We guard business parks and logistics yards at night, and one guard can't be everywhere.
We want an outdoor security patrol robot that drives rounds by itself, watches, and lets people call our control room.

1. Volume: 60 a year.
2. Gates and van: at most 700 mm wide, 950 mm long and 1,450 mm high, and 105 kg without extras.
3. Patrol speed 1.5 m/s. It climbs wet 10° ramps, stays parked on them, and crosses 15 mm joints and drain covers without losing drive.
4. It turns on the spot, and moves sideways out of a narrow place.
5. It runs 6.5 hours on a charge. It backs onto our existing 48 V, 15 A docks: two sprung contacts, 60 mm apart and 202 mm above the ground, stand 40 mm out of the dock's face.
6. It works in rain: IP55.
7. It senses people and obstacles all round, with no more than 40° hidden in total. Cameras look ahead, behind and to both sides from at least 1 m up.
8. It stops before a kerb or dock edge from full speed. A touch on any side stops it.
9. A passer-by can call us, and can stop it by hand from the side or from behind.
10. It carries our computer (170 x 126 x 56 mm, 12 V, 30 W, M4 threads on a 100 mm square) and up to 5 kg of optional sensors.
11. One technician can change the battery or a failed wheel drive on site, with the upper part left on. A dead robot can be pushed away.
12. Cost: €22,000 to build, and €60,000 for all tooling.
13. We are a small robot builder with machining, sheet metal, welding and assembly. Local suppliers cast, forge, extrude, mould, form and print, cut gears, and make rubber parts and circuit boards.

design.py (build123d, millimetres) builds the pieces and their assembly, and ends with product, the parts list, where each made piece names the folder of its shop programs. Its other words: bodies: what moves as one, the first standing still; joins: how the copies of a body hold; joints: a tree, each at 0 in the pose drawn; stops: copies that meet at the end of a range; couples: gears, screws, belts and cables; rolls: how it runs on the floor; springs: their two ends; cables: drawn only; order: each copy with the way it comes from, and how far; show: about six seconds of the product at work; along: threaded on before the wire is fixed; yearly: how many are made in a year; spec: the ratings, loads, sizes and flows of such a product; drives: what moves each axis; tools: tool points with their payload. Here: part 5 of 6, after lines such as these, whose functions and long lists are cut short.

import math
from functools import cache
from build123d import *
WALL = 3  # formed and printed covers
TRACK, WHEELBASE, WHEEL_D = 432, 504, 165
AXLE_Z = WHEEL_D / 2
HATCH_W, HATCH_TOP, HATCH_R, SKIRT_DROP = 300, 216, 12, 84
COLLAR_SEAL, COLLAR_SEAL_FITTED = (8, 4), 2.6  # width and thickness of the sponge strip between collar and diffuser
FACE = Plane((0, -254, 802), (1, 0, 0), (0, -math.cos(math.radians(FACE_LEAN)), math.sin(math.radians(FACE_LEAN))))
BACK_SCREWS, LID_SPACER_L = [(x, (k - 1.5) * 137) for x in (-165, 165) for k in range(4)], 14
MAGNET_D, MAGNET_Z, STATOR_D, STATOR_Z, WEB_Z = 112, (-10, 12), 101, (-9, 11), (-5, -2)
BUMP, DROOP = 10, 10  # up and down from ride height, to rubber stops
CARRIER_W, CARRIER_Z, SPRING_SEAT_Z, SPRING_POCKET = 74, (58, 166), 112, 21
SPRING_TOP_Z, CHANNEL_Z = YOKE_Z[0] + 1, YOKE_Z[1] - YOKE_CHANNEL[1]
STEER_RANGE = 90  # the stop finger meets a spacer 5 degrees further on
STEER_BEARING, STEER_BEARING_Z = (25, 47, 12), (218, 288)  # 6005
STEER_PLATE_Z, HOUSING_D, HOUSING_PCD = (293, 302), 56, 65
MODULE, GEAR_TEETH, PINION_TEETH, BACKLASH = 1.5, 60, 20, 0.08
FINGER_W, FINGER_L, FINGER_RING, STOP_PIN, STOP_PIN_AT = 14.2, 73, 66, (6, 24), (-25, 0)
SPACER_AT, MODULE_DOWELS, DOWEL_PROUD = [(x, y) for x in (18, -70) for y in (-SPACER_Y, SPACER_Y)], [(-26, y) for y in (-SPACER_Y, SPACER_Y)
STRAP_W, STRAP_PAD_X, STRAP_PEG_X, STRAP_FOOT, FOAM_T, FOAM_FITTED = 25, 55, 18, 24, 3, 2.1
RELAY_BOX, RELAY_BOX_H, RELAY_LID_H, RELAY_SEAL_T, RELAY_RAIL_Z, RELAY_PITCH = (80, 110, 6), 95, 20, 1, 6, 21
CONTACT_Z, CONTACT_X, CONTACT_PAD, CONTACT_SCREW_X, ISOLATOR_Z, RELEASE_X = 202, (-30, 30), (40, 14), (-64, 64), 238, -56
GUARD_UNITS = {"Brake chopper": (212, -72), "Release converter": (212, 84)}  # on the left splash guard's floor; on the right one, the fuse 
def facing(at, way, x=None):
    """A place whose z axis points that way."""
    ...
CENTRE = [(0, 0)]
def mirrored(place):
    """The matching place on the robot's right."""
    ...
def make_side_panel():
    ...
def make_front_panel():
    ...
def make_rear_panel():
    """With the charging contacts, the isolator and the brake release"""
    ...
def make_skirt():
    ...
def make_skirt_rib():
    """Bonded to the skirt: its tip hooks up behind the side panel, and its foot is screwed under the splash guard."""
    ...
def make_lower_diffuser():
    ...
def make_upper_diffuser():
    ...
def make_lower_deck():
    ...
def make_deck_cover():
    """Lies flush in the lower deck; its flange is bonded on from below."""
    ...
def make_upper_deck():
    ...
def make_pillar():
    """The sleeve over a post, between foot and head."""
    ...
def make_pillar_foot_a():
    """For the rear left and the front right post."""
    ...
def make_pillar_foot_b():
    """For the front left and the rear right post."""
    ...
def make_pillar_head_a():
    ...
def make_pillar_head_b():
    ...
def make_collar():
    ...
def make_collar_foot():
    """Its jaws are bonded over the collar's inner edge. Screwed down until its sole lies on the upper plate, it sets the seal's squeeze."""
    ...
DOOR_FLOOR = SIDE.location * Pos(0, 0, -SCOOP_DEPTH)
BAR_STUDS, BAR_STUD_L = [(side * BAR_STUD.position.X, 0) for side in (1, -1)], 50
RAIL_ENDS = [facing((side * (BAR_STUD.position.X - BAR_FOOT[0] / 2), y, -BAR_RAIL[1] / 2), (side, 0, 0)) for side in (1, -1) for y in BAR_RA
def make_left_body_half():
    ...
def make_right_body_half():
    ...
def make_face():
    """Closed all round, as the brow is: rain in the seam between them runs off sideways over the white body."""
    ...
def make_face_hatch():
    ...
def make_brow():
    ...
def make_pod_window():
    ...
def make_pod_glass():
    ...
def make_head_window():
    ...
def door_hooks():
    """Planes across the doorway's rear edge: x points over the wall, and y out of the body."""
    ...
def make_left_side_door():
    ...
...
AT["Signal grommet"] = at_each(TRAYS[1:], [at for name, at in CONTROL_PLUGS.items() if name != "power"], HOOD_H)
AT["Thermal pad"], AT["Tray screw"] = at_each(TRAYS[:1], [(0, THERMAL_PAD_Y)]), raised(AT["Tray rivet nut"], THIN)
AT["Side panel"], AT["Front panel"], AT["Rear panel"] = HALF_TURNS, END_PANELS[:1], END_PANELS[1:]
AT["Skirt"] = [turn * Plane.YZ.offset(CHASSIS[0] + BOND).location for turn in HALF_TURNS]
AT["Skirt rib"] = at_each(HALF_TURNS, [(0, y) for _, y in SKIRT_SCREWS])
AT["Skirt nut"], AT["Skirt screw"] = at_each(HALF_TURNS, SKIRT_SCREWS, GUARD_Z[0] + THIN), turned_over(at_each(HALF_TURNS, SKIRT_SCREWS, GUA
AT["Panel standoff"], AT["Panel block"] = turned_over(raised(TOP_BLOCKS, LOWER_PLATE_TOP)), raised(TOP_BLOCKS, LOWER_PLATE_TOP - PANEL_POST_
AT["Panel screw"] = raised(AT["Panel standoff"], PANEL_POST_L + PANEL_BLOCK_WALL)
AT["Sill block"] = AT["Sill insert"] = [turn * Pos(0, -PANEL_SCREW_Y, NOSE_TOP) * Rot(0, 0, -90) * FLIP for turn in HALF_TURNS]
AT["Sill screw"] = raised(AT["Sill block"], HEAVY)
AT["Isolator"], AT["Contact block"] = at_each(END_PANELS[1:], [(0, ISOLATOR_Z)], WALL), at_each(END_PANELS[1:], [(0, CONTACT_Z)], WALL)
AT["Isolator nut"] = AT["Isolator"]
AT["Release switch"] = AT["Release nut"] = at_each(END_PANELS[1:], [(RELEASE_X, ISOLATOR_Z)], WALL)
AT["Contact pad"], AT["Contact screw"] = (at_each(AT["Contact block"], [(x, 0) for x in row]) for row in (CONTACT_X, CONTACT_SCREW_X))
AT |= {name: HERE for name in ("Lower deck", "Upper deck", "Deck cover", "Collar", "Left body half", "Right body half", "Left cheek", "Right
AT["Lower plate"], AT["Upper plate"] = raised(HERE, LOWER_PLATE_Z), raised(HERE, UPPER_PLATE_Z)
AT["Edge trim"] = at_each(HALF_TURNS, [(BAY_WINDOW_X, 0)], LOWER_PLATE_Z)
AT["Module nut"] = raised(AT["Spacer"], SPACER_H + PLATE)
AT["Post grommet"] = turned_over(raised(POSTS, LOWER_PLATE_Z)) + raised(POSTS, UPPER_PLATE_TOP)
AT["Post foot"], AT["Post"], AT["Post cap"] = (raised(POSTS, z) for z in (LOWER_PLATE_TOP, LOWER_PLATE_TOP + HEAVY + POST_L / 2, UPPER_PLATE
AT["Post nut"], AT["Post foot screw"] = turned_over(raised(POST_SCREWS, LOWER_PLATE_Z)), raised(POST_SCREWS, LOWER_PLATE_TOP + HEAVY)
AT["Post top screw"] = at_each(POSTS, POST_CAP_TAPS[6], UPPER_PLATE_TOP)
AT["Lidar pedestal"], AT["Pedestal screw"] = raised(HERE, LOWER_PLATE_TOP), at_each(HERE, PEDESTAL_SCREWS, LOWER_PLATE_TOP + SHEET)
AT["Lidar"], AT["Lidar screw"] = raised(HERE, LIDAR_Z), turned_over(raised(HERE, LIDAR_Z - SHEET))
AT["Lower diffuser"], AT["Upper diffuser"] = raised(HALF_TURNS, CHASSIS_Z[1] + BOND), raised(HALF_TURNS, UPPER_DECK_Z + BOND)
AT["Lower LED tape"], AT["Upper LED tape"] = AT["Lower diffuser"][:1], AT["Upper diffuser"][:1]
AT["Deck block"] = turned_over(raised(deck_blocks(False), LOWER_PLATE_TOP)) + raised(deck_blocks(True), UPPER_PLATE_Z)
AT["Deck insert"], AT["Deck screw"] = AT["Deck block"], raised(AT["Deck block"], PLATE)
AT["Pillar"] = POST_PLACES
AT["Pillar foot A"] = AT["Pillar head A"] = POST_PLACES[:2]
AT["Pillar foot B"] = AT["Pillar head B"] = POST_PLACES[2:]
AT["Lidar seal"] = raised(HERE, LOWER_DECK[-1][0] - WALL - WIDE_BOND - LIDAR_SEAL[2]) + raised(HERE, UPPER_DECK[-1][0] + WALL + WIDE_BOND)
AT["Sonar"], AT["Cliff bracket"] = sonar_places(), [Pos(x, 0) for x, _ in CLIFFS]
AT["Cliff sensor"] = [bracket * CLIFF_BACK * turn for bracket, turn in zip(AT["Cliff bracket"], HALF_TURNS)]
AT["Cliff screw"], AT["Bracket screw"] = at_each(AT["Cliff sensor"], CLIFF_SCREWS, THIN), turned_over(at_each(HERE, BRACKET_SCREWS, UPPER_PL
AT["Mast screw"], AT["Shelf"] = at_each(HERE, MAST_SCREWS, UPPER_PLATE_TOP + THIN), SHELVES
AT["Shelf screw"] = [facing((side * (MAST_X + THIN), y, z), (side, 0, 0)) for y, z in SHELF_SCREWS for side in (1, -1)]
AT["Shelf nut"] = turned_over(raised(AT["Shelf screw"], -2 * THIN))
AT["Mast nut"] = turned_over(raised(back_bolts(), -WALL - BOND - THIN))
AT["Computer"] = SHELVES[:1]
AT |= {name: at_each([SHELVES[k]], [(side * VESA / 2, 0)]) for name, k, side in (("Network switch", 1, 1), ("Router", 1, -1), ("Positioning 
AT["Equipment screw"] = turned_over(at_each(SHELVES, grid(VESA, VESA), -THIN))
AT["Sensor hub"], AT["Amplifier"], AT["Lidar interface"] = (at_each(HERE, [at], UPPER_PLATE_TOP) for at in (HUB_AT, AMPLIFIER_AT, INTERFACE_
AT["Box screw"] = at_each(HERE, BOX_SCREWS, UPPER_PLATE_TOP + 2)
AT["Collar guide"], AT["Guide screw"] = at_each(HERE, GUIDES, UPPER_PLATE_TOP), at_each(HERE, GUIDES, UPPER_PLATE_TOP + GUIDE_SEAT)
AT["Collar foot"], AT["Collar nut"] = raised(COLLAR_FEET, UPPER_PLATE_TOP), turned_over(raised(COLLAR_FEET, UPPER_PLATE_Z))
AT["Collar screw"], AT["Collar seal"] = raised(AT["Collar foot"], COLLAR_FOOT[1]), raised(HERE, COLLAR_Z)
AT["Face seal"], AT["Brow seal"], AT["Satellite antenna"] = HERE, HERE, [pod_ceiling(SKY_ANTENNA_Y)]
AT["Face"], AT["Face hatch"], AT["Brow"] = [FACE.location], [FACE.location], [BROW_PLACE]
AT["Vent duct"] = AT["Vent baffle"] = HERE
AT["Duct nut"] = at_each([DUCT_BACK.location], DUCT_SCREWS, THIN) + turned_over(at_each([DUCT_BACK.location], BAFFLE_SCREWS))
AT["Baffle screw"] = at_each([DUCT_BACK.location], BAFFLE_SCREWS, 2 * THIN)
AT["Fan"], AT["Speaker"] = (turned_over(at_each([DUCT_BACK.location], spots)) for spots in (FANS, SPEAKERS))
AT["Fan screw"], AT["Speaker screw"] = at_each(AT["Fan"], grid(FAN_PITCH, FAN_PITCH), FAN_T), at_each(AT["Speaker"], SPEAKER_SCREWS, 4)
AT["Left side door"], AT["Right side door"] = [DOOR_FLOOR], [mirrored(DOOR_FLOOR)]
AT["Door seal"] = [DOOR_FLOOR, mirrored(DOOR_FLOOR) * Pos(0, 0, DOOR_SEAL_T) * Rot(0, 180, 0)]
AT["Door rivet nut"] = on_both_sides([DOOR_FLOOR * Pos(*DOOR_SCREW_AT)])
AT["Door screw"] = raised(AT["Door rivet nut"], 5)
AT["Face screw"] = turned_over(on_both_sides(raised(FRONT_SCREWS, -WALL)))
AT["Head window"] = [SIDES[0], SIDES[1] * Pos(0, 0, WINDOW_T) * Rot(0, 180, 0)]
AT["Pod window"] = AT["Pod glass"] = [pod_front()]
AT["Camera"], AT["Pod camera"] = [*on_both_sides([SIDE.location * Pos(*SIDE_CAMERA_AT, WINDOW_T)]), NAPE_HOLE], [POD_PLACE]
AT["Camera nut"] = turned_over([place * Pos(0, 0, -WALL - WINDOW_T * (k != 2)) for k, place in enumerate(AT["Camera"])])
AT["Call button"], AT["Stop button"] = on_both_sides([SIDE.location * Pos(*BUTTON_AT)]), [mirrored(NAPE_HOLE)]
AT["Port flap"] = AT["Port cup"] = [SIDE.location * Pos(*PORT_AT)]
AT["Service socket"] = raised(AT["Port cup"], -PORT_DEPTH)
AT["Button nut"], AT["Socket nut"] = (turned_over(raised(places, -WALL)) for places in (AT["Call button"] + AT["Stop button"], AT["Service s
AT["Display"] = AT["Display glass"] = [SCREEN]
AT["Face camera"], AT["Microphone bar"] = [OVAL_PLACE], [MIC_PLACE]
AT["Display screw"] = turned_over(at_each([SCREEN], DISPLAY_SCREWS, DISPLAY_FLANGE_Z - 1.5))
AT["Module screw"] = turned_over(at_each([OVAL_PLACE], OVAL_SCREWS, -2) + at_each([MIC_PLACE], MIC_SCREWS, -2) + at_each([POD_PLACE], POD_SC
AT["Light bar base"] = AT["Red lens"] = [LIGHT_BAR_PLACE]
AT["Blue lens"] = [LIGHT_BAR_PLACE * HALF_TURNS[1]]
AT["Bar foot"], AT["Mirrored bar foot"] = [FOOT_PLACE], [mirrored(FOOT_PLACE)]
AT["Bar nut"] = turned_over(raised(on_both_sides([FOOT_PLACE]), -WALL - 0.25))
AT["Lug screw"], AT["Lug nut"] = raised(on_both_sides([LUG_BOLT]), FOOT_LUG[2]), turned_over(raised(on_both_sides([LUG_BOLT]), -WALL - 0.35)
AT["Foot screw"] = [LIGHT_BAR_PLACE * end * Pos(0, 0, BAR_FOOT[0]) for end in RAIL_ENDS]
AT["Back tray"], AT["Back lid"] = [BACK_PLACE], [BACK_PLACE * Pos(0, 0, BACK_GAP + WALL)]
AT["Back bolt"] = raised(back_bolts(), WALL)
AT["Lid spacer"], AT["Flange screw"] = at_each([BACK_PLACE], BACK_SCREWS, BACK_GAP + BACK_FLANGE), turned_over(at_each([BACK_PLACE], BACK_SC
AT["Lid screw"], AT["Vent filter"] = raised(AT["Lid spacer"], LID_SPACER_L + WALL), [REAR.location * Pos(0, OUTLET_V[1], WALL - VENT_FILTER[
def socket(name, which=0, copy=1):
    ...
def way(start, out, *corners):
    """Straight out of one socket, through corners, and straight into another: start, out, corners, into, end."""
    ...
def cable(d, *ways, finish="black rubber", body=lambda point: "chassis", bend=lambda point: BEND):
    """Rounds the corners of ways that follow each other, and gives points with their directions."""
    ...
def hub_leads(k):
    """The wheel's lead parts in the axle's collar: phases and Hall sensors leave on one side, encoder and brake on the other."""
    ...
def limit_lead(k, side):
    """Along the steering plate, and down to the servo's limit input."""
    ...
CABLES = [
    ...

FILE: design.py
    cable(3, way(socket("Amplifier", 2), 13, 5, socket("Speaker"))),
    cable(3, way(socket("Amplifier", 1), 9, 5, socket("Speaker", 0, 2))),
    *[limit_lead(k, side) for k in range(4) for side in (0, 1)],
    *[lead for k in range(4) for lead in hub_leads(k)],
]


# ================================================================ pieces, joins and order
WHITE, BLUE, DARK, GREY = "#e4e3dc paint", "#10679a paint", "#3b3e45 paint", "#8f9293 paint"
POWDER = "black paint"
STEEL, STAINLESS, ROD_STEEL, GEAR_STEEL = "mild steel S235", "stainless steel 303", "stainless steel 420", "case-hardening steel 16MnCr5"
ALU, ALU_SHEET = "aluminium 6061-T6", "aluminium 5052-H32"
PITCH = {3: 0.5, 4: 0.7, 5: 0.8, 6: 1, 12: 1.75, 22: 1.5}


def made(folder, material, finish):
    return {"folder": folder, "material": material, "finish": finish}


def bought(name, finish, grams, *threads, **words):
    return {"bought": name, "finish": finish, "grams": grams, **({"threads": sum(threads, [])} if threads else {}), **words}


def thread(d, z0, z1, spots=CENTRE, male=False, pitch=None):
    return [{"male": male, "d": d, "pitch": pitch or PITCH[d], "from": [x, y, z0], "to": [x, y, z1]} for x, y in spots]


MOTOR = "frameless outer-rotor motor 48 V 200 W, 5 N m rated, 12 peak, with Hall sensors"
SERVO = "servo motor 24 V 4 A with planetary gearbox 25:1, multi-turn absolute encoder and CAN driver"
BEACON, DOCK, SCREEN_UNIT = "LED light bar 12 V 10 W, red and blue", "sprung docking contacts 60 V 15 A", "8 inch touch display 12 V 6 W"
PANEL_NUT = "panel nut M22x1.5", "black plastic", 3, thread(22, 0, 5)
RIVET_NUT = "flush rivet nut M5", "zinc steel", 2, thread(5, 0, -12)
RAIL_THREADS = [{"male": False, "d": 4, "pitch": PITCH[4], "from": list(end.position), "to": list((end * Pos(0, 0, -10)).position)} for end in RAIL_ENDS]
CAP = "pair of hollow rubber end caps for the safety edge 25x20", "#34363c rubber", 11
SPONGE = "self-adhesive closed-cell EPDM sponge strip {}x{}, butted and bonded into a ring"
RELAY_CASE = "polycarbonate box 110x80x95, IP66, with lid seal and eight knock-outs of 16"
GROMMET = "split sealing grommet for cables of 3 to 5, hole 16", "black rubber", 1.3
BUSH = "flanged polymer plain bearing 12x14x15, bore E10 once pressed in", "#c9b25a plastic", 1.2
PIECES = {
    "Side panel": made("side_panel", "ABS", WHITE),
    "Front panel": made("front_panel", "ABS", WHITE),
    "Rear panel": made("rear_panel", "ABS", WHITE),
    "Skirt": made("skirt", "ABS", WHITE),
    "Bumper bar": made("bumper_bar", STEEL, POWDER),
    "Bumper tab": made("bumper_tab", STEEL, POWDER),
    "Lower diffuser": made("lower_diffuser", "acrylic", "#b9b7d4 plastic"),
    "Upper diffuser": made("upper_diffuser", "acrylic", "#8fb0e8 plastic"),
    "Lower deck": made("lower_deck", "ABS", BLUE),
    "Upper deck": made("upper_deck", "ABS", BLUE),
    "Deck cover": made("deck_cover", "PA12", BLUE),
    "Pillar": made("pillar", "ABS", BLUE),
    "Pillar foot A": made("pillar_foot_a", "PA12", BLUE),
    "Pillar foot B": made("pillar_foot_b", "PA12", BLUE),
    "Pillar head A": made("pillar_head_a", "PA12", BLUE),
    "Pillar head B": made("pillar_head_b", "PA12", BLUE),
    "Collar": made("collar", "ABS", WHITE),
    "Left body half": made("left_body_half", "ABS", WHITE),
    "Right body half": made("right_body_half", "ABS", WHITE),
    "Face": made("face", "PA12", DARK),
    "Face hatch": made("face_hatch", "PA12", DARK),
    "Brow": made("brow", "PA12", DARK),
    "Pod window": made("pod_window", "acrylic", "#23262d plastic"),
    "Pod glass": made("pod_glass", "acrylic", "clear"),
    "Head window": made("head_window", "acrylic", "#14171d plastic"),
    "Left side door": made("left_side_door", "PA12", GREY),
    "Right side door": made("right_side_door", "PA12", GREY),
    "Door seal": made("door_seal", "foam", "black foam"),
    "Port flap": made("port_flap", "TPE", "#e4e3dc rubber"),
    "Port cup": made("port_cup", "PA12", "light grey plastic"),
    "Back tray": made("back_tray", "ABS", GREY),
    "Back lid": made("back_lid", "ABS", GREY),
    "Bar foot": made("bar_foot", "PA12", "black paint"),
    "Mirrored bar foot": made("mirrored_bar_foot", "PA12", "black paint"),
    "Panel block": made("panel_block", "ABS", "light grey plastic"),
    "Sill block": made("sill_block", "ABS", "light grey plastic"),
    "Skirt rib": made("skirt_rib", "ABS", "light grey plastic"),
    "Collar foot": made("collar_foot", "ABS", "light grey plastic"),
    "Collar guide": made("collar_guide", "ABS", "light grey plastic"),
    "Deck block": made("deck_block", "ABS", "light grey plastic"),
    "Hub shell": made("hub_shell", ALU, POWDER),
    "Hub cover": made("hub_cover", ALU, POWDER),
    "Axle": made("axle", STAINLESS, "stainless steel"),
    "Carrier": made("carrier", ALU, POWDER),
    "Guide rod": made("guide_rod", ROD_STEEL, "stainless steel"),
    "Spring": made("spring", "spring steel", "blackened steel"),
    "Buffer": made("buffer", "rubber EPDM", "black rubber"),
    "Bump pad": made("bump_pad", "rubber EPDM", "black rubber"),
    "Yoke": made("yoke", ALU, POWDER),
    "Lead grip": made("lead_grip", "rubber EPDM", "black rubber"),
    "Spindle": made("spindle", STAINLESS, "stainless steel"),
    "Bearing sleeve": made("bearing_sleeve", ALU, "aluminium"),
    "Bearing housing": made("bearing_housing", ALU, "aluminium"),
    "Steering plate": made("steering_plate", ALU, "aluminium"),
    "Steering gear": made("steering_gear", GEAR_STEEL, "blackened steel"),
    "Pinion": made("pinion", GEAR_STEEL, "blackened steel"),
    "Stop finger": made("stop_finger", STEEL, "zinc steel"),
    "Gear case": made("gear_case", "PA12", "light grey plastic"),
    "Lower rail": made("lower_rail", STEEL, POWDER),
    "Upright": made("upright", STEEL, POWDER),
    "Cross tube": made("cross_tube", STEEL, POWDER),
    "Long tie": made("long_tie", STEEL, POWDER),
    "Short tie": made("short_tie", STEEL, POWDER),
    "Module pad": made("module_pad", STEEL, POWDER),
    "Nose plate": made("nose_plate", STEEL, POWDER),
    "Belly pan": made("belly_pan", STEEL, "#c4c2ba paint"),
    "Battery cradle": made("battery_cradle", ALU_SHEET, "aluminium"),
    "Battery strap": made("battery_strap", STEEL, "zinc steel"),
    "Backup strap": made("backup_strap", STEEL, "zinc steel"),
    "Strap pad": made("strap_pad", "foam", "black foam"),
    "Driver plate": made("driver_plate", ALU_SHEET, "aluminium"),
    "Switchgear plate": made("switchgear_plate", ALU_SHEET, "aluminium"),
    "Splash guard": made("splash_guard", ALU_SHEET, "black paint"),
    "Power tray": made("power_tray", ALU_SHEET, "aluminium"),
    "Controller tray": made("controller_tray", ALU_SHEET, "aluminium"),
    "Lower plate": made("lower_plate", ALU_SHEET, "aluminium"),
    "Upper plate": made("upper_plate", ALU_SHEET, "aluminium"),
    "Post": made("post", STEEL, POWDER),
    "Post foot": made("post_foot", STEEL, POWDER),
    "Post cap": made("post_cap", STEEL, POWDER),
    "Lidar pedestal": made("lidar_pedestal", ALU_SHEET, "aluminium"),
    "Lidar seal": made("lidar_seal", "rubber EPDM", "black rubber"),
    "Cliff bracket": made("cliff_bracket", ALU_SHEET, "aluminium"),
    "Left cheek": made("left_cheek", ALU_SHEET, "aluminium"),
    "Right cheek": made("right_cheek", ALU_SHEET, "aluminium"),
    "Shelf": made("shelf", ALU_SHEET, "aluminium"),
    "Vent duct": made("vent_duct", ALU_SHEET, POWDER),
    "Vent baffle": made("vent_baffle", ALU_SHEET, POWDER),
    "Vent filter": made("vent_filter", "foam", "black foam"),
    "Power hood": made("power_hood", "ABS", "light grey plastic"),
    "Controller hood": made("controller_hood", "ABS", "light grey plastic"),
    "Power gasket": made("power_gasket", "foam", "black foam"),
    "Controller gasket": made("controller_gasket", "foam", "black foam"),
    "Power board": made("power_board", "FR4", "green plastic"),
    "Controller board": made("controller_board", "FR4", "green plastic"),
    "Tyre": bought("solid rubber tyre 165x46", "#1c1c1d rubber", 380, material="rubber NR"),
    "Stator": bought(MOTOR, "copper", 780),
    "Magnet ring": bought(MOTOR, "steel", 270),
    "Brake magnet": bought("permanent-magnet power-off brake 24 V 14 W, 9 N m: magnet body", "zinc steel", 390, thread(3, WEB_Z[1], WEB_Z[1] + 8, BRAKE_SCREWS)),
    "Brake armature": bought("permanent-magnet power-off brake, 9 N m: armature with leaf spring", "blackened steel", 70),
    "Encoder ring": bought("magnetic encoder ring, 1024 lines", "#4a3528 plastic", 8),
    "Sensor board": bought("potted encoder read head 5 V", "green plastic", 2),
    "Cap shim": bought("bearing shim washer 12x16x0.5", "steel", 0.3),
    "Cover shim": bought("bearing shim washer 20x23x0.3", "steel", 0.2),
    "Axle washer": bought("hardened washer 17x30x2", "zinc steel", 7.5),
    "Hub seal": bought("shaft seal 20x30x4", "black rubber", 3, material="rubber NBR"),
    "Steering seal": bought("shaft seal 30x47x6", "black rubber", 10, material="rubber NBR"),
    "Stator key": bought("parallel key DIN 6885 A 4x4x10", "steel", 1.2),
    "Stator clip": bought("circlip DIN 471 16x1", "blackened steel", 0.8, flexible=True),
    "Stop pin": bought(f"spring pin ISO 8752 {STOP_PIN[0]}x{STOP_PIN[1]}", "blackened steel", 3.4),
    "Gear key": bought("parallel key DIN 6885 A 5x5x20", "steel", 3.7),
    "Upper bush": bought(*BUSH, material="acetal (POM)"),
    "Lower bush": bought(*BUSH, material="acetal (POM)"),
    "Rod washer": bought("large washer ISO 7093 M6", "stainless steel", 2.8),
    "Pinion washer": bought("shaft end washer 4.3x14x1", "zinc steel", 1.1),
    "Locknut": bought("self-locking bearing nut KM5, M25x1.5", "blackened steel", 28, thread(25, 0, 7, pitch=1.5)),
    "Steering servo": bought(SERVO, "#2a2c30 paint", 620, thread(4, 0, -10, SERVO_SCREWS)),
    "Servo shaft": bought(SERVO, "steel", 35, thread(4, 23.5, 13.5)),
    "Limit switch": bought("inductive proximity switch M8x1, 24 V, range 2", "nickel", 12, thread(8, 0, -8, male=True, pitch=1)),
    "Spacer": bought("round steel spacer 12x6.4x50", "zinc steel", 32),
    "Lid spacer": bought("hexagon spacer M4x14, tapped through", "nickel", 5, thread(4, 0, LID_SPACER_L)),
    "Panel screw": bought("flanged button screw ISO 7380-2 M4x10", "stainless steel", 1.6, thread(4, 0, -10, male=True)),
    "Back bolt": bought("flanged button screw ISO 7380-2 M5x12", "stainless steel", 3, thread(5, 0, -12, male=True)),
    "Collar screw": bought("flanged button screw ISO 7380-2 M5x20", "stainless steel", 4, thread(5, 0, -20, male=True)),
    "Door screw": bought("tamper-proof pin-hex button screw M5x16", "blackened steel", 3, thread(5, 0, -16, male=True)),
    "Pan rivet nut": bought(*RIVET_NUT),

    "Bay rivet nut": bought(*RIVET_NUT),
    "Tray rivet nut": bought(*RIVET_NUT),
    "Strap rivet nut": bought(*RIVET_NUT),
    "Door rivet nut": bought(*RIVET_NUT),
    "Thermal pad": bought("self-adhesive thermal gap pad 200x34x7, 3 W/(m K)", "grey rubber", 116, material="silicone"),
    "Hood grommet": bought("split sealing grommet for cables of 5 to 7, hole 16", "black rubber", 1.2, material="rubber EPDM"),
    "Signal grommet": bought(*GROMMET, material="rubber EPDM"),
    "Relay grommet": bought(*GROMMET, material="rubber EPDM"),
    "Lead bush": bought("snap-in nylon cable bush, bore 15, hole 19", "black plastic", 1.5, material="PA12"),
    "Edge trim": bought("rubber edge trim for sheet of 5, 720 long", "black rubber", 22, material="rubber EPDM", flexible=True),
    "Wheel plug": bought("sealed right-angle hybrid plug with socket, 12-pole, 15 A, latching; the socket has a spigot for potting in a bore of 9", "black plastic", 12),
    "Face seal": bought(SPONGE.format(8, FOAM_T), "black foam", 5, material="foam"),
    "Brow seal": bought(SPONGE.format(8, FOAM_T), "black foam", 4, material="foam"),
    "Collar seal": bought(SPONGE.format(*COLLAR_SEAL), "#d4d4d0 foam", 12, material="foam"),
    "Bumper cap": bought(*CAP, material="rubber EPDM"),
    "Mirrored bumper cap": bought(*CAP, material="rubber EPDM"),
    "Post grommet": bought("split sleeve grommet, bore 9, hole 15", "black rubber", 2.3, material="rubber EPDM"),
    "Bumper edge": bought("pressure-sensing safety edge 25x20 with lips for a flat bar, two-wire", "#2b2d32 rubber", 460, material="rubber EPDM"),
    "Battery": bought("LiFePO4 battery 48 V 37 Ah, 15 cells, with protection board (BMS), thermistor, 50 A fuse, switched charge port, handle and blind-mate socket", "#24508c plastic", 15600),
    "Battery dock": bought("sealed blind-mate battery connector 60 V with guide pins: 2 x 75 A, charge and CAN contacts", "black plastic", 140, thread(4, 0, 8, DOCK_SCREWS)),
    "Backup battery": bought("LiFePO4 backup battery 12.8 V 9 Ah with protection board (BMS), thermistor and 10 A fuse", "#303236 plastic", 1150),
    "Wheel driver": bought("sealed dual brushless servo driver 48 V, 2 x 15 A, CAN, with safe torque off, two safe 24 V brake outputs and a release input", "#25272b paint", 430),
    "Brake chopper": bought("sealed shunt regulator 57 V with its resistor, 800 W peak", "#8a8d92 paint", 260),
    "Release converter": bought("sealed step-up converter 12 V to 24 V, 3 A", "#8a8d92 paint", 150),
    "Release switch": bought("sealed key switch 22 mm, 10 A, one NO and two NC contacts", "#25272b plastic", 70, thread(22, -WALL, 9, male=True)),
    "Contactor": bought("sealed DC contactor 48 V 100 A with precharge and mirror contact, coil 12 V", "black plastic", 400),
    "Fuse block": bought("sealed fuse block 58 V with a clip-on lid: main fuse 40 A, ways of 20, 20, 15 and 7.5 A", "#44474c plastic", 220),
    "Relay box": bought(RELAY_CASE, "light grey plastic", 115, thread(4, RELAY_RAIL_Z, 0.8, RAIL_SCREWS), thread(4, 0, 7, RELAY_BOX_SCREWS), thread(4, RELAY_RIM, RELAY_RIM - 12, RELAY_LID_SCREWS)),
    "Relay box seal": bought(RELAY_CASE, "black rubber", 2, material="rubber EPDM"),
    "Relay box lid": bought(RELAY_CASE, "light grey plastic", 40),
    "DIN rail": bought("DIN rail 35x7.5x70", "zinc steel", 23),
    "Safety relay": bought("configurable two-channel safety relay 12 V with safety-edge, feedback and muting inputs", "yellow plastic", 240),
    "Isolator": bought("two-pole battery isolator switch 60 V 63 A", "#b3231b plastic", 130, thread(22, -WALL, 7, male=True)),
    "Contact block": bought(DOCK, "black plastic", 90, thread(4, -WALL, -WALL - 10, [(x, 0) for x in CONTACT_SCREW_X])),
    "Contact pad": bought(DOCK, "copper", 30),
    "Lower LED tape": bought("LED tape 12 V 8 W, sealed", "white plastic", 40),
    "Upper LED tape": bought("LED tape 12 V 7 W, sealed", "white plastic", 35),
    "Lidar": bought("16-line lidar 12 V 8 W", "#17403f plastic", 830, thread(6, 0, 12)),
    "Lidar interface": bought("lidar interface box with PoE splitter, 12 V 2 A out", "#6c7178 plastic", 90),
    "Sonar": bought("ultrasonic sensor 12 V in a rubber sleeve", "#151517 rubber", 14, material="rubber EPDM"),
    "Cliff sensor": bought("sealed time-of-flight floor sensor 12 V, beam 4 degrees", "#0c0c0e plastic", 45, thread(4, 0, -8, CLIFF_SCREWS)),
    "Computer": bought("fanless computer 12 V 30 W, VESA 100", "#33363b paint", 1400, thread(4, 0, 8, shelf_screws("Computer"))),
    "Network switch": bought("Ethernet switch with PoE 24 V 20 W", "#3d5a78 paint", 380, thread(4, 0, 8, shelf_screws("Network switch"))),
    "Router": bought("cellular router 12 V 6 W", "#55595f paint", 280, thread(4, 0, 8, shelf_screws("Router"))),
    "Positioning unit": bought("differential satellite receiver with inertial unit 5 V 2 W", "#9a2f26 paint", 220, thread(4, 0, 8, shelf_screws("Positioning unit"))),
    "Antenna": bought("two cellular antennas in one case", "white plastic", 180, thread(4, 0, 8, shelf_screws("Antenna"))),
    "Satellite antenna": bought("active two-band satellite patch antenna 36x36x11 with ground plane, adhesive top", "#c9bfa6 plastic", 45),
    "Sensor hub": bought("CAN input and output hub 12 V with fused supply ways", "#6c7178 plastic", 300),
    "Amplifier": bought("audio amplifier 12 V, 2 x 10 W", "#25272b paint", 110),
    "Fan": bought("sealed fan 80x25, 12 V 2 W, with filter", "black plastic", 85),
    "Speaker": bought("weatherproof speaker 50 mm, 4 ohm 10 W", "black plastic", 110),
    "Camera": bought("panel-mount PoE camera M22, 2 W", "#6d727b plastic", 45, thread(22, 0, -BARREL_L, male=True)),
    "Pod camera": bought("flanged PoE camera module 2 W", "#6d727b plastic", 30),
    "Call button": bought("sealed latching emergency stop button 22 mm, 60 head, two NC contacts and one NO", "#d8262a plastic", 60, thread(22, 0, -16, male=True)),
    "Stop button": bought("sealed latching emergency stop button 22 mm, 40 head, two NC contacts", "#d8262a plastic", 60, thread(22, 0, -16, male=True)),
    "Service socket": bought("sealed Ethernet panel socket M22", "black plastic", 20, thread(22, 0, -18, male=True)),
    "Display": bought(SCREEN_UNIT, "#a4abb4 plastic", 380),
    "Display glass": bought(SCREEN_UNIT, "#d3dce8 plastic", 36),
    "Face camera": bought("visible and thermal camera module, USB 5 V", "#17181d plastic", 50),
    "Microphone bar": bought("four-microphone array with waterproof membranes, USB 5 V", "black plastic", 8),
    "Light bar base": bought(BEACON, "#55585e paint", 520, thread(12, -20, -BAR_STUD_L, BAR_STUDS, male=True), RAIL_THREADS),
    "Red lens": bought(BEACON, "#c8182c plastic", 190),
    "Blue lens": bought(BEACON, "#1560d8 plastic", 190),
    "Isolator nut": bought(*PANEL_NUT),
    "Release nut": bought(*PANEL_NUT),
    "Camera nut": bought(*PANEL_NUT),
    "Button nut": bought(*PANEL_NUT),
    "Socket nut": bought(*PANEL_NUT),
}
# All machine screws, set screws and thin nuts carry a locking patch.
STANDARD = {
    "ISO7380 M3x10": ["Cover screw"],
    "ISO10642 M3x8": ["Armature screw"],
    "ISO7380 M3x8": ["Brake screw"],
    "ISO4026 M6x16": ["Axle set screw"],
    "ISO7380 M6x12": ["Rod end screw", "Bumper bolt", "Post top screw", "Lidar screw"],
    "ISO7380 M6x16": ["Rod top screw"],
    "ISO4762 M5x20": ["Yoke screw"],
    "ISO10642 M5x16": ["Housing screw"],
    "ISO7380 M4x16": ["Servo screw"],
    "ISO7380 M4x10": ["Pinion screw", "Contact screw", "Guide screw", "Relay box screw"],
    "ISO4762 M6x80": ["Module bolt"],
    "ISO7380 M5x6": ["Strap screw", "Cradle screw"],
    "ISO7380 M5x12": ["Tray screw"],
    "ISO4762 M5x12": ["Pan screw"],
    "ISO7380 M5x16": ["Bay screw", "Battery screw"],
    "ISO7380 M4x6": ["Driver screw", "Switchgear screw", "Rail screw", "Mast screw", "Shelf screw", "Box screw", "Bracket screw", "Guard screw", "Baffle screw", "Hood screw"],
    "ISO7380 M4x12": ["Sill screw", "Deck screw", "Skirt screw"],
    "ISO7380 M3x6": ["Board screw"],
    "ISO7380 M5x14": ["Post foot screw"],
    "ISO7380 M4x8": ["Pedestal screw", "Equipment screw", "Case screw", "Cliff screw", "Lid screw", "Flange screw", "Speaker screw", "Dock screw"],
    "ISO7380 M4x40": ["Foot screw"],
    "ISO7380 M4x30": ["Fan screw", "Relay lid screw"],
    "TAPPING 3.5x13": ["Face screw"],
    "TAPPING 2.9x9.5": ["Display screw", "Module screw"],
    "ISO4035 M16x1.5": ["Axle nut"],
    "ISO4035 M12": ["Bar nut"],
    "ISO4762 M4x12": ["Lug screw"],
    "ISO4032 M4": ["Lug nut"],
    "ISO2338 4x12": ["Yoke dowel", "Module dowel"],
    "CLINCH M6": ["Module nut"],
    "CLINCH M5": ["Strap nut", "Cradle nut", "Mast nut", "Post nut", "Collar nut"],
    "CLINCH M4": ["Shelf nut", "Guard nut", "Skirt nut", "Duct nut"],
    "STANDOFF M3x8": ["Board standoff"],
    "STANDOFF M4x5": ["Hood standoff"],
    "STANDOFF M4x20": ["Panel standoff", "Battery stop", "Backup stop"],
    "INSERT M4x6": ["Sill insert", "Deck insert"],
    "BEARING 6001": ["Cap bearing inner ring", "Cap bearing outer ring"],
    "BEARING 6804": ["Cover bearing inner ring", "Cover bearing outer ring"],
    "BEARING 6005": ["Lower bearing inner ring", "Lower bearing outer ring", "Upper bearing inner ring", "Upper bearing outer ring"],
}
PIECES |= {name: {"bought": size} for size, names in STANDARD.items() for name in names}


def copies(name, share=None, shares=4):
    """The names of a piece's copies: all, those with the listed numbers, or one corner's share."""
    count = len(AT[name])
    numbers = range(1, count + 1) if share is None else share if not isinstance(share, int) else range(share * count // shares + 1, (share + 1) * count // shares + 1)
    return [f"{name}-{k}" for k in numbers]


def joined(kind, name, *others):
    """Joins each copy to its share of the copies of other pieces."""
    return [[copy, f"{other}-{k * len(AT[other]) // len(AT[name]) + 1}", kind] for other in others for k, copy in enumerate(copies(name))]


def join(kind, names, other):
    return [[name, other, kind] for name in names]


def nearest(kind, name, other, count=1):
    """Joins each copy to the nearest copies of another piece."""
    return [[copy, f"{other}-{k + 1}", kind] for copy, at in zip(copies(name), AT[name])
            for k in sorted(range(len(AT[other])), key=lambda k: (AT[other][k].position - at.position).length)[:count]]


BLOCK_OWNERS = ["Side panel-1"] * 5 + ["Side panel-2"] * 5 + ["Front panel-1"] * 2 + ["Rear panel-1"] * 2


def on_tray(name, tray):
    """The copies of a piece that lie at the front (0) or the rear (1)."""
    return [copy for copy, at in zip(copies(name), AT[name]) if (at.position.Y > 0) == tray]


JOINS = [
    # hub wheels: magnets, encoder and tyre are bonded; the cover is screwed down on flange sealant, which is left off
    *joined("glue", "Tyre", "Hub shell"), *joined("glue", "Magnet ring", "Hub shell"), *joined("glue", "Encoder ring", "Hub cover"), *joined("glue", "Sensor board", "Stator"),
    *joined("press", "Cap bearing outer ring", "Hub shell"), *joined("press", "Cover bearing outer ring", "Hub cover"), *joined("press", "Hub seal", "Hub cover"),
    *joined("press", "Axle", "Stator"), *joined("snap", "Stator clip", "Axle"), *joined("glue", "Wheel plug", "Axle"),
    # suspension and steering
    *joined("press", "Upper bush", "Carrier"), *joined("press", "Lower bush", "Carrier"), *joined("glue", "Bump pad", "Carrier"), *joined("press", "Buffer", "Carrier"),
    *joined("press", "Yoke dowel", "Yoke"), *joined("glue", "Lead grip", "Yoke"), *joined("press", "Module dowel", "Steering plate"), *joined("press", "Stop pin", "Steering gear"),
    *joined("press", "Bearing housing", "Lower bearing outer ring", "Upper bearing outer ring", "Steering seal"), *joined("press", "Spindle", "Lower bearing inner ring"),
    # frame, bumpers and posts: MIG welded in jigs
    *joined("weld", "Upright", "Lower rail"), *nearest("weld", "Upright", "Cross tube"), *nearest("weld", "Long tie", "Cross tube", 2), *nearest("weld", "Short tie", "Cross tube", 2),
    *nearest("weld", "Module pad", "Cross tube"), *join("weld", ["Upright-2", "Upright-6"], "Nose plate-1"), *join("weld", ["Upright-4", "Upright-8"], "Nose plate-2"),
    *[[rail, nose, "weld"] for rail in copies("Lower rail") for nose in copies("Nose plate")],
    *joined("weld", "Bumper tab", "Bumper bar"), *joined("weld", "Post", "Post foot", "Post cap"),
    *joined("crimp", "Pan rivet nut", "Lower rail"), *nearest("crimp", "Bay rivet nut", "Upright"), *nearest("crimp", "Strap rivet nut", "Upright"), *nearest("crimp", "Tray rivet nut", "Cross tube"),
    *joined("glue", "Bumper edge", "Bumper bar"), *joined("glue", "Bumper cap", "Bumper bar"), *joined("glue", "Mirrored bumper cap", "Bumper bar"),
    # pressed-in nuts, inserts and standoffs
    *[pair for name in ("Strap nut", "Cradle nut", "Backup stop") for pair in joined("press", name, "Belly pan")], *joined("press", "Battery stop", "Battery strap"),
    *[pair for name in ("Panel standoff", "Post nut", "Module nut") for pair in joined("press", name, "Lower plate")], *joined("press", "Collar nut", "Upper plate"),
    *join("press", copies("Guard nut", (1, 2, 3, 4)), "Splash guard-1"), *join("press", copies("Guard nut", (5, 6)), "Splash guard-2"), *joined("press", "Skirt nut", "Splash guard"),
    *joined("press", "Shelf nut", "Shelf"), *joined("press", "Duct nut", "Vent duct"),
    *[pair for k, name in enumerate(("Power", "Controller")) for pair in join("press", on_tray("Board standoff", k) + on_tray("Hood standoff", k), f"{name} tray-1")],
    *join("press", copies("Mast nut", (1, 2)), "Left cheek-1"), *join("press", copies("Mast nut", (3, 4)), "Right cheek-1"),
    *joined("press", "Sill insert", "Sill block"), *joined("press", "Deck insert", "Deck block"),
    # pads, clips and grommets
    *join("glue", copies("Strap pad", (1, 2)), "Battery strap-1"), *join("glue", copies("Strap pad", (3, 4)), "Battery strap-2"), ["Strap pad-5", "Backup strap-1", "glue"],
    ["Safety relay-1", "DIN rail-1", "snap"], *joined("snap", "Sonar", "Upper deck"), ["Thermal pad-1", "Power tray-1", "glue"],
    *joined("snap", "Relay grommet", "Relay box lid"), *joined("snap", "Lead bush", "Lower plate"), *joined("snap", "Edge trim", "Lower plate"),
    *[[grommet, end, "snap"] for grommet, end in zip(copies("Post grommet"), copies("Post foot") + copies("Post cap"))],
    *join("snap", on_tray("Hood grommet", 0), "Power hood-1"), *join("snap", on_tray("Hood grommet", 1) + copies("Signal grommet"), "Controller hood-1"),
    # Covers are bonded before painting; diffusers, windows and the pillars' feet and heads after it, the last two in place on their posts.
    # Collar, face and brow are screwed down on sponge seals. Back lid, gear cases, display, bar feet and the devices in the walls are screwed down on non-setting sealant, which is left off
    *[[block, owner, "glue"] for block, owner in zip(copies("Panel block"), BLOCK_OWNERS)], *joined("glue", "Skirt rib", "Skirt"),
    ["Sill block-1", "Front panel-1", "glue"], ["Sill block-2", "Rear panel-1", "glue"],
    *join("glue", copies("Deck block", 0, 2) + copies("Lower diffuser") + ["Deck cover-1"], "Lower deck-1"), *join("glue", copies("Deck block", 1, 2) + copies("Upper diffuser"), "Upper deck-1"),
    *[pair for hand in "AB" for pair in joined("glue", f"Pillar foot {hand}", "Lower deck") + joined("glue", f"Pillar head {hand}", "Upper deck")],
    ["Lidar seal-1", "Lower deck-1", "glue"], ["Lidar seal-2", "Upper deck-1", "glue"],
    *join("glue", copies("Lower diffuser"), "Lower LED tape-1"), *join("glue", copies("Upper diffuser"), "Upper LED tape-1"),
    *join("glue", ["Right body half-1", "Collar-1", "Head window-1", "Port cup-1", "Back tray-1"], "Left body half-1"), *join("glue", ["Collar-1", "Head window-2", "Back tray-1"], "Right body half-1"),
    *join("glue", ["Red lens-1", "Blue lens-1"], "Light bar base-1"),  # the light bar is bought with its lenses sealed on
    *join("glue", copies("Collar foot") + ["Collar seal-1"], "Collar-1"), ["Satellite antenna-1", "Brow-1", "glue"],
    *[pair for half in ("Left body half-1", "Right body half-1") for pair in join("glue", ["Face seal-1", "Brow seal-1"], half)],
    ["Face hatch-1", "Face-1", "glue"], *join("glue", ["Pod window-1", "Pod glass-1"], "Brow-1"), ["Port flap-1", "Port cup-1", "snap"], ["Vent filter-1", "Back tray-1", "glue"],
    *[pair for n, half in enumerate(("Left body half-1", "Right body half-1"), 1) for pair in join("glue", ["Vent duct-1", f"Door seal-{n}"], half) + join("crimp", [f"Door rivet nut-{n}"], half)],
]

MOVING = {
    "steering": ["Spindle", "Lower bearing inner ring", "Bearing sleeve", "Upper bearing inner ring", "Steering gear", "Gear key", "Stop pin", "Stop finger", "Locknut", "Yoke", "Yoke dowel", "Yoke screw",
                 "Lead grip", "Guide rod", "Rod top screw", "Rod washer", "Rod end screw", "Spring"],
    "pinion": ["Servo shaft", "Pinion", "Pinion washer", "Pinion screw"],
    "leg": ["Carrier", "Upper bush", "Lower bush", "Bump pad", "Buffer", "Axle", "Axle washer", "Axle nut", "Axle set screw", "Stator", "Stator key", "Stator clip", "Sensor board", "Brake magnet", "Brake screw",
            "Wheel plug", "Cap shim", "Cover shim", "Cap bearing inner ring", "Cover bearing inner ring"],
    "wheel": ["Hub shell", "Tyre", "Magnet ring", "Brake armature", "Armature screw", "Hub cover", "Cover screw", "Hub seal", "Encoder ring", "Cap bearing outer ring", "Cover bearing outer ring"],
}
BODIES = {"chassis": copies("Lower rail")} | {f"{corner} {body}": [copy for name in names for copy in copies(name, k)] for k, corner in enumerate(CORNER_NAMES) for body, names in MOVING.items()}


def spot(place, x=0, y=0, z=0):
    return [round(v, 3) for v in (place * Pos(x, y, z)).position]


def axis(place, sign=1):
    return [round(sign * v, 6) + 0 for v in Plane(place).z_dir]


JOINTS, COUPLES, DRIVES, SPRINGS, STOPS = [], [], [], [], []
for k, (corner, place) in enumerate(zip(CORNER_NAMES, CORNERS)):
    steering, pinion, leg, wheel, n = *(f"{corner} {body}" for body in MOVING), k + 1
    JOINTS += [
        {"name": steering, "type": "hinge", "on": "chassis", "moves": steering, "at": spot(place, z=STEER_BEARING_Z[0]), "axis": [0, 0, 1], "range": [-STEER_RANGE, STEER_RANGE]},
        {"name": pinion, "type": "hinge", "on": "chassis", "moves": pinion, "at": spot(SERVOS[k], z=STEER_PLATE_Z[0]), "axis": [0, 0, 1]},
        # A leg rises over a bump, and droops into a hollow.
        {"name": f"{corner} suspension", "type": "slide", "on": steering, "moves": leg, "at": spot(place, *RODS[0], AXLE_Z), "axis": [0, 0, 1], "range": [-DROOP, BUMP]},
        {"name": wheel, "type": "hinge", "on": leg, "moves": wheel, "at": spot(WHEELS[k]), "axis": [1, 0, 0]},
    ]
    COUPLES.append({"follows": pinion, "drive": steering, "ratio": -GEAR_TEETH / PINION_TEETH, "between": [f"Pinion-{n}", f"Steering gear-{n}"]})
    # Steering: 0.16 N m at 3000 rpm x 25 x 3 x 0.8 gives 9.6 N m and 240 degrees a second. Wheels: 174 rpm is 1.5 m/s.
    DRIVES += [{"joint": steering, "by": [f"Steering servo-{n}", f"Servo shaft-{n}"], "rated": 9, "peak": 22, "speed": 180},
               {"joint": wheel, "by": [f"Stator-{n}", f"Magnet ring-{n}"], "rated": 5, "peak": 12, "speed": 1044, "brake": True}]
    SPRINGS.append({"copy": f"Spring-{n}", "from": [leg, spot(place, *SPRING_AT, SPRING_SEAT_Z)], "to": [steering, spot(place, *SPRING_AT, SPRING_TOP_Z)]})
    STOPS += [{"joint": f"{corner} suspension", "at": BUMP, "between": [f"Bump pad-{2 * n}", f"Yoke-{n}"]},
              {"joint": f"{corner} suspension", "at": -DROOP, "between": [f"Buffer-{2 * n}", f"Rod washer-{2 * n}"]}]


def put(names, way=1, travel=40, share=None, shares=4):
    """Steps that bring copies in from a direction, or from the +z side of their own axis (1) or its -z side (-1)."""
    steps = {}
    for name in [names] if isinstance(names, str) else names:
        for copy in copies(name, share, shares) if name in AT else [name]:
            piece, _, number = copy.rpartition("-")
            steps.setdefault(tuple(axis(AT[piece][int(number) - 1], way) if way in (1, -1) else way), []).append(copy)
    return [{"put": together, "from": list(direction), "travel": travel} for direction, together in steps.items()]


def group(name, first, *steps):
    """A sub-assembly that is built aside, beginning with its first piece."""
    return [{"group": name, "steps": [{"put": [first]}, *sum(steps, [])]}]


ABOVE, BELOW, FRONT, BEHIND, LEFT, RIGHT = (0, 0, 1), (0, 0, -1), (0, -1, 0), (0, 1, 0), (1, 0, 0), (-1, 0, 0)


def corner_module(k):
    n, out, inward = k + 1, axis(WHEELS[k]), axis(WHEELS[k], -1)
    fit = lambda names, way=1, travel=40: put(names, way, travel, k)
    rings = lambda where: [f"{where} bearing inner ring", f"{where} bearing outer ring"]
    return [
        *group(f"stator {n}", f"Stator-{n}", fit("Sensor board", -1), fit("Brake magnet"), fit("Brake screw")),
        *group(f"axle {n}", f"Axle-{n}", fit("Stator key", BELOW), put(f"@stator {n}", out, 60), fit("Stator clip"), fit("Cap shim"), fit("Cover shim", -1, 60)),
        *group(f"cover {n}", f"Hub cover-{n}", fit(rings("Cover")), fit("Encoder ring"), fit("Hub seal", -1)),
        *group(f"wheel {n}", f"Hub shell-{n}", fit(rings("Cap"), -1, 60), fit("Brake armature", -1, 60), fit("Armature screw", 1, 60), fit("Magnet ring", -1), fit("Tyre", -1, 60),
               put(f"@axle {n}", inward, 70), put(f"@cover {n}", inward, 70), fit("Cover screw")),
        *group(f"carrier {n}", f"Carrier-{n}", fit("Upper bush"), fit("Lower bush"), fit("Bump pad"), fit("Buffer", -1)),
        *group(f"yoke {n}", f"Yoke-{n}", fit("Yoke dowel"), fit("Guide rod", -1), fit("Rod top screw")),
        *group(f"gear {n}", f"Steering gear-{n}", fit("Stop pin")),
        *group(f"plate {n}", f"Steering plate-{n}", fit("Module dowel", -1)),
        *group(f"corner {n}", f"Bearing housing-{n}", fit(rings("Lower"), -1), fit("Steering seal", -1), fit("Spindle", -1, 140), fit("Bearing sleeve", 1, 120), fit(rings("Upper"), 1, 60),
               put(f"@plate {n}", ABOVE, 60), fit("Housing screw"), fit("Gear key", out), fit(["Steering servo", "Servo shaft"], -1), fit("Servo screw"), put(f"@gear {n}", ABOVE),
               fit("Pinion"), fit("Pinion washer"), fit("Pinion screw"), fit("Gear case"), fit("Case screw"), fit("Stop finger"), fit("Locknut"), fit("Limit switch"),
               put(f"@yoke {n}", BELOW), fit("Yoke screw"), fit("Spring", -1, 150), put(f"@carrier {n}", BELOW, 150), fit("Rod washer"), fit("Rod end screw"),
               fit("Axle washer"), put(f"@wheel {n}", out, 110), fit("Axle nut"), fit("Axle set screw"), fit("Wheel plug", inward, 30), fit("Lead grip", -1, 20)),
    ]


def module_fitted(k):
    path = [[0, 0, DOWEL_PROUD + 0.5], [160 * v for v in axis(WHEELS[k])]]
    return [{"put": [f"@corner {k + 1}"], "path": path}, *put("Spacer", 1, 40, k)]


def module_bolted(k):
    return {"put": copies("Module bolt", k, 4), "path": [[0, 0, -88], [160 * v for v in axis(WHEELS[k])]]}


def collar_screwed(k):
    """Brings a screw in by the doorway of its side."""
    x, y, _ = COLLAR_FEET[k].position
    return {"put": [f"Collar screw-{k + 1}"], "path": [[0, 0, 170], [0, 130 - y, 0], [round(x), 0, 0]]}


def skirt_fitted(k):
    path = [[0, 0, -SKIRT_DROP], [60 * v for v in (LEFT, RIGHT)[k]]]
    return [*group(f"skirt {k + 1}", f"Skirt-{k + 1}", put("Skirt rib", (RIGHT, LEFT)[k], 20, k, 2)), {"put": [f"@skirt {k + 1}"], "path": path}, *put("Skirt screw", 1, 20, k, 2)]

def blocks_of(panel):
    """Bonds its blocks to a chassis panel."""
    numbers = [k + 1 for k, owner in enumerate(BLOCK_OWNERS) if owner == panel]
    inward = lambda k: [round(-v, 6) for v in Plane(AT["Panel block"][k - 1]).x_dir]
    return [step for k in numbers for step in put(f"Panel block-{k}", inward(k), 20)]


def bumper(k):
    ahead, back = (FRONT, BEHIND)[k], (BEHIND, FRONT)[k]
    return group(f"bumper {k + 1}", f"Bumper bar-{k + 1}", put("Bumper tab", back, 40, k, 2), put("Bumper edge", ahead, 180, k, 2), put(["Bumper cap", "Mirrored bumper cap"], back, 30, k, 2))


def board_module(k, name, *pad):
    return [*group(f"{name.lower()} hood", f"{name} hood-1", put(on_tray("Hood grommet", k) + on_tray("Signal grommet", k))),
            *group(f"{name.lower()} module", f"{name} tray-1", put(on_tray("Board standoff", k) + on_tray("Hood standoff", k), -1), put([f"{name} gasket", *pad]), put(f"{name} board"),
                   put(on_tray("Board screw", k)), put(f"@{name.lower()} hood", ABOVE), put(on_tray("Hood screw", k)))]


def shelf(k, *units):
    return group(f"shelf {k + 1}", f"Shelf-{k + 1}", put("Shelf nut", 1, 20, k, 3), put(units), put("Equipment screw", 1, 30, k, 3))


FACE_OUT, DOOR_WAY_OUT = axis(FACE.location), DOOR_FLOOR * door_hooks()[0].location * facing((0, 0, 0), (-1, 1, 0))
ORDER = [
    *group("frame", "Lower rail-1", put(copies("Upright", 0, 2), ABOVE), put("Cross tube", ABOVE), put(copies("Upright", 1, 2), RIGHT), put("Lower rail-2", BELOW),
           put(["Long tie", "Short tie"], ABOVE), put("Module pad"), put("Nose plate-1", FRONT), put("Nose plate-2", BEHIND)),
    {"put": ["@frame"]}, *put(["Pan rivet nut", "Bay rivet nut", "Strap rivet nut", "Tray rivet nut"]),
    # Each corner module comes in from the side and is lowered on its two dowels; four bolts from below pass it and its loose spacers, into nuts on the lower plate.
    # To change one, only bumpers, skirt and side panel come off: with the bolts out the spacers are drawn sideways, and the module lifts off its dowels and leaves as it came.
    *[step for k in range(4) for step in corner_module(k) + module_fitted(k)],
    *[step for k in range(4) for step in group(f"post {k + 1}", f"Post-{k + 1}", put(f"Post foot-{k + 1}", BELOW), put(f"Post cap-{k + 1}"))],
    *group("lidar", "Lidar pedestal-1", put("Lidar"), put("Lidar screw")),
    *group("lower plate", "Lower plate-1", put("Panel standoff", -1), put(["Post nut", "Module nut", "Lead bush", "Edge trim"]),
           put(["@lidar", *[f"@post {k}" for k in (1, 2, 3, 4)]], ABOVE), put(["Pedestal screw", "Post foot screw"]), put("Post grommet", 1, 20, 0, 2)),
    *put("@lower plate", ABOVE), *[module_bolted(k) for k in range(4)],
    # waist
    *group("lower deck", "Lower deck-1", put("Deck cover", BELOW, 70), put(copies("Deck block", 0, 2), BELOW), put("Deck insert", 1, 30, 0, 2),
           put("Lower diffuser-1", BELOW), put("Lower diffuser-2", BELOW), put("Lower LED tape", BELOW), put("Lidar seal-1", BELOW)),
    *put("@lower deck", ABOVE, 330), *put("Deck screw", 1, 20, 0, 2),
    *put(["Pillar foot A", "Pillar foot B"], ABOVE, 300), *put("Pillar", ABOVE, 240), *put(["Pillar head A", "Pillar head B"], ABOVE, 120),
    *group("upper deck", "Upper deck-1", put(copies("Deck block", 1, 2), ABOVE), put("Deck insert", 1, 30, 1, 2), put("Sonar"), put("Lidar seal-2")), *put("@upper deck", ABOVE, 160),
    *[step for k in range(2) for step in group(f"floor sensor {k + 1}", f"Cliff bracket-{k + 1}", put("Cliff sensor", -1, 40, k, 2), put("Cliff screw", 1, 40, k, 2))],
    *group("upper plate", "Upper plate-1", put("Collar nut"), put(["@floor sensor 1", "@floor sensor 2"], BELOW), put("Bracket screw")), *put("@upper plate", ABOVE, 70),
    *put("Post top screw"), *put("Deck screw", 1, 20, 1, 2), *put("Post grommet", 1, 20, 1, 2),
    *put("Upper diffuser-1"), *put("Upper diffuser-2"), *put("Upper LED tape"), *put(["Sensor hub", "Amplifier", "Lidar interface", "Collar guide"]), *put(["Box screw", "Guide screw"]),
    # Drivers, switchgear, boards and batteries go in, and come out, with the waist in place.
    *group("drivers", "Driver plate-1", put("Wheel driver"), put("Driver screw")), *put("@drivers", LEFT, 160),
    *group("relay lid", "Relay box lid-1", put("Relay grommet")),
    *group("relay", "Relay box-1", put("DIN rail", 1, 90), put("Rail screw", 1, 90), put("Safety relay", 1, 90), put("Relay box seal"), put("@relay lid", RIGHT), put("Relay lid screw")),
    *group("switchgear", "Switchgear plate-1", put("Contactor"), put("@relay", RIGHT), put(["Switchgear screw", "Relay box screw"])), *put("@switchgear", RIGHT, 160),
    *group("left guard", "Splash guard-1", put("Guard nut", 1, 20, (1, 2, 3, 4)), put("Skirt nut", 1, 20, 0, 2), put(list(GUARD_UNITS)), put("Guard screw", 1, 40, (1, 2, 3, 4))),
    *group("right guard", "Splash guard-2", put("Guard nut", 1, 20, (5, 6)), put("Skirt nut", 1, 20, 1, 2), put("Fuse block"), put("Guard screw", 1, 40, (5, 6))),
    *put("@left guard", LEFT, 160), *put("@right guard", RIGHT, 160), *put("Bay screw", 1, 20),
    *board_module(0, "Power", "Thermal pad"), *board_module(1, "Controller"), *put("@power module", FRONT, 220), *put("@controller module", BEHIND, 180), *put("Tray screw"),
    *[step for k in range(2) for step in group(f"strap {k + 1}", f"Battery strap-{k + 1}", put("Battery stop", -1, 30, k, 2), put("Strap pad", -1, 20, (2 * k + 1, 2 * k + 2)))],
    *group("strap 3", "Backup strap-1", put("Strap pad-5", -1, 20)),
    *group("cradle", "Battery cradle-1", put("Battery dock"), put("Dock screw")),
    *group("pan", "Belly pan-1", put(["Strap nut", "Cradle nut"]), put("Backup stop", -1), put("Backup battery"), put(["@cradle", "@strap 3"], ABOVE, 90), put(["Strap screw", "Cradle screw"])),
    *put("@pan", BELOW, 120), *put("Pan screw"),
    # The battery slides in from the front, and plugs itself in. It is changed the same way, with the isolator off and the front bumper and panel away.
    *put("Battery", FRONT, 540), *put(["@strap 1", "@strap 2"], FRONT, 60), *put("Battery screw"),
    # upper body
    *shelf(0, "Computer"), *shelf(1, "Network switch", "Router"), *shelf(2, "Positioning unit", "Antenna"),
    *group("right cheek", "Right cheek-1", put("Mast nut", 1, 20, 1, 2)),
    *group("mast", "Left cheek-1", put("Mast nut", 1, 20, 0, 2), put(["@shelf 1", "@shelf 2", "@shelf 3"], RIGHT), put("@right cheek", RIGHT), put("Shelf screw")),
    *put("@mast", ABOVE), *put("Mast screw"),
    *group("vents", "Vent duct-1", put("Duct nut"), put("Vent baffle", FRONT), put("Baffle screw"), put(["Fan", "Speaker"]), put(["Fan screw", "Speaker screw"], 1, 50)),
    *group("face", "Face-1", put("Face hatch", FACE_OUT), put(["Display", "Display glass"], -1), put("Display screw"), put("Face camera", -1), put("Module screw", 1, 30, (1, 2))),
    *group("collar", "Collar-1", put("Collar foot", RIGHT, 20, 0, 2), put("Collar foot", LEFT, 20, 1, 2), put("Collar seal", BELOW)),
    *group("brow", "Brow-1", put("Pod window"), put("Pod glass"), put("Satellite antenna", -1, 20), put(["Pod camera", "Microphone bar"], -1, 20), put("Module screw", 1, 30, (3, 4, 5, 6))),
    *group("back tray", "Back tray-1", put("Lid spacer"), put("Flange screw"), put("Vent filter")),
    *group("port", "Port cup-1", put("Service socket"), put("Socket nut")),
    *group("light bar", "Light bar base-1", put(["Red lens", "Blue lens"])),
    *group("upper body", "Left body half-1", put("@port", axis(SIDES[0], -1)), put("@vents", RIGHT, 220), put("Right body half", RIGHT, 220), put("@collar", BELOW), put("@back tray", axis(BACK_PLACE)),
           put("Port flap"), put(["Head window-1", "Door seal-1"]), put(["Head window-2", "Door seal-2"], -1), put("Door rivet nut"),
           put(["Call button", "Stop button", "Camera"], 1, 50), put(["Button nut", "Camera nut"], 1, 45),
           put(["Face seal", "Brow seal"], FACE_OUT), put("@face", FACE_OUT, 60), put("@brow", FACE_OUT, 100), put("Face screw"),
           put(["Bar foot", "Mirrored bar foot"], ABOVE), put("Lug screw"), put("Lug nut", 1, 14), put("@light bar", ABOVE, 70), put("Foot screw", 1, 50), put("Bar nut", 1, 14)),
    # The collar's feet are screwed down, and the leads of the upper body plugged in, through the doorways.
    *put("@upper body", ABOVE, 460), *[collar_screwed(k) for k in range(len(COLLAR_FEET))], *put("Back bolt"),
    *put("Left side door", axis(DOOR_WAY_OUT), 30), *put("Right side door", axis(mirrored(DOOR_WAY_OUT)), 30), *put("Door screw"),
    *put("Back lid"), *put("Lid screw"),
    # Chassis panels and bumpers come last, and are screwed from below.
    *[step for k, side in enumerate((LEFT, RIGHT)) for step in group(f"side {k + 1}", f"Side panel-{k + 1}", blocks_of(f"Side panel-{k + 1}")) + put(f"@side {k + 1}", side, 160)],
    *group("front", "Front panel-1", blocks_of("Front panel-1"), put("Sill block-1", BEHIND), put("Sill insert-1")),
    *group("rear", "Rear panel-1", blocks_of("Rear panel-1"), put("Sill block-2", FRONT), put("Sill insert-2"), put(["Isolator", "Release switch"], -1), put(["Isolator nut", "Release nut"]),
           put(["Contact block", "Contact pad"], -1), put("Contact screw")),
    *put("@front", FRONT, 60), *put("@rear", BEHIND, 80), *put(["Panel screw", "Sill screw"], 1, 30),
    *bumper(0), *bumper(1), *put("@bumper 1", FRONT, 170), *put("@bumper 2", BEHIND, 170), *put("Bumper bolt"),
    *skirt_fitted(0), *skirt_fitted(1),
]


def steer(*angles):
    return {f"{corner} steering": angle for corner, angle in zip(CORNER_NAMES, angles)}


SPIN_ANGLE = round(math.degrees(math.atan2(WHEELBASE, TRACK)))  # all axles then point at the middle


if __name__ == "__main__":
    assembly = Compound(children=[
        *[at * make_side_panel() for at in AT["Side panel"]],  # Side panel
        *[at * make_front_panel() for at in AT["Front panel"]],  # Front panel
        *[at * make_rear_panel() for at in AT["Rear panel"]],  # Rear panel
        *[at * make_skirt() for at in AT["Skirt"]],  # Skirt
        *[at * make_bumper_bar() for at in AT["Bumper bar"]],  # Bumper bar
        *[at * make_bumper_tab() for at in AT["Bumper tab"]],  # Bumper tab
        *[at * make_lower_diffuser() for at in AT["Lower diffuser"]],  # Lower diffuser
        *[at * make_upper_diffuser() for at in AT["Upper diffuser"]],  # Upper diffuser
        *[at * make_lower_deck() for at in AT["Lower deck"]],  # Lower deck
        *[at * make_upper_deck() for at in AT["Upper deck"]],  # Upper deck
        *[at * make_deck_cover() for at in AT["Deck cover"]],  # Deck cover
        *[at * make_pillar() for at in AT["Pillar"]],  # Pillar
        *[at * make_pillar_foot_a() for at in AT["Pillar foot A"]],  # Pillar foot A
        *[at * make_pillar_foot_b() for at in AT["Pillar foot B"]],  # Pillar foot B
        *[at * make_pillar_head_a() for at in AT["Pillar head A"]],  # Pillar head A
        *[at * make_pillar_head_b() for at in AT["Pillar head B"]],  # Pillar head B
        *[at * make_collar() for at in AT["Collar"]],  # Collar
        *[at * make_left_body_half() for at in AT["Left body half"]],  # Left body half
        *[at * make_right_body_half() for at in AT["Right body half"]],  # Right body half
        *[at * make_face() for at in AT["Face"]],  # Face
        *[at * make_face_hatch() for at in AT["Face hatch"]],  # Face hatch
        *[at * make_brow() for at in AT["Brow"]],  # Brow
        *[at * make_pod_window() for at in AT["Pod window"]],  # Pod window
        *[at * make_pod_glass() for at in AT["Pod glass"]],  # Pod glass
        *[at * make_head_window() for at in AT["Head window"]],  # Head window
        *[at * make_left_side_door() for at in AT["Left side door"]],  # Left side door
        *[at * make_right_side_door() for at in AT["Right side door"]],  # Right side door
        *[at * make_door_seal() for at in AT["Door seal"]],  # Door seal
        *[at * make_port_flap() for at in AT["Port flap"]],  # Port flap
        *[at * make_port_cup() for at in AT["Port cup"]],  # Port cup
        *[at * make_back_tray() for at in AT["Back tray"]],  # Back tray
        *[at * make_back_lid() for at in AT["Back lid"]],  # Back lid
        *[at * make_bar_foot() for at in AT["Bar foot"]],  # Bar foot
        *[at * make_mirrored_bar_foot() for at in AT["Mirrored bar foot"]],  # Mirrored bar foot
        *[at * make_panel_block() for at in AT["Panel block"]],  # Panel block
        *[at * make_sill_block() for at in AT["Sill block"]],  # Sill block
        *[at * make_skirt_rib() for at in AT["Skirt rib"]],  # Skirt rib
        *[at * make_collar_foot() for at in AT["Collar foot"]],  # Collar foot
        *[at * make_collar_guide() for at in AT["Collar guide"]],  # Collar guide
        *[at * make_deck_block() for at in AT["Deck block"]],  # Deck block
        *[at * make_hub_shell() for at in AT["Hub shell"]],  # Hub shell
        *[at * make_hub_cover() for at in AT["Hub cover"]],  # Hub cover
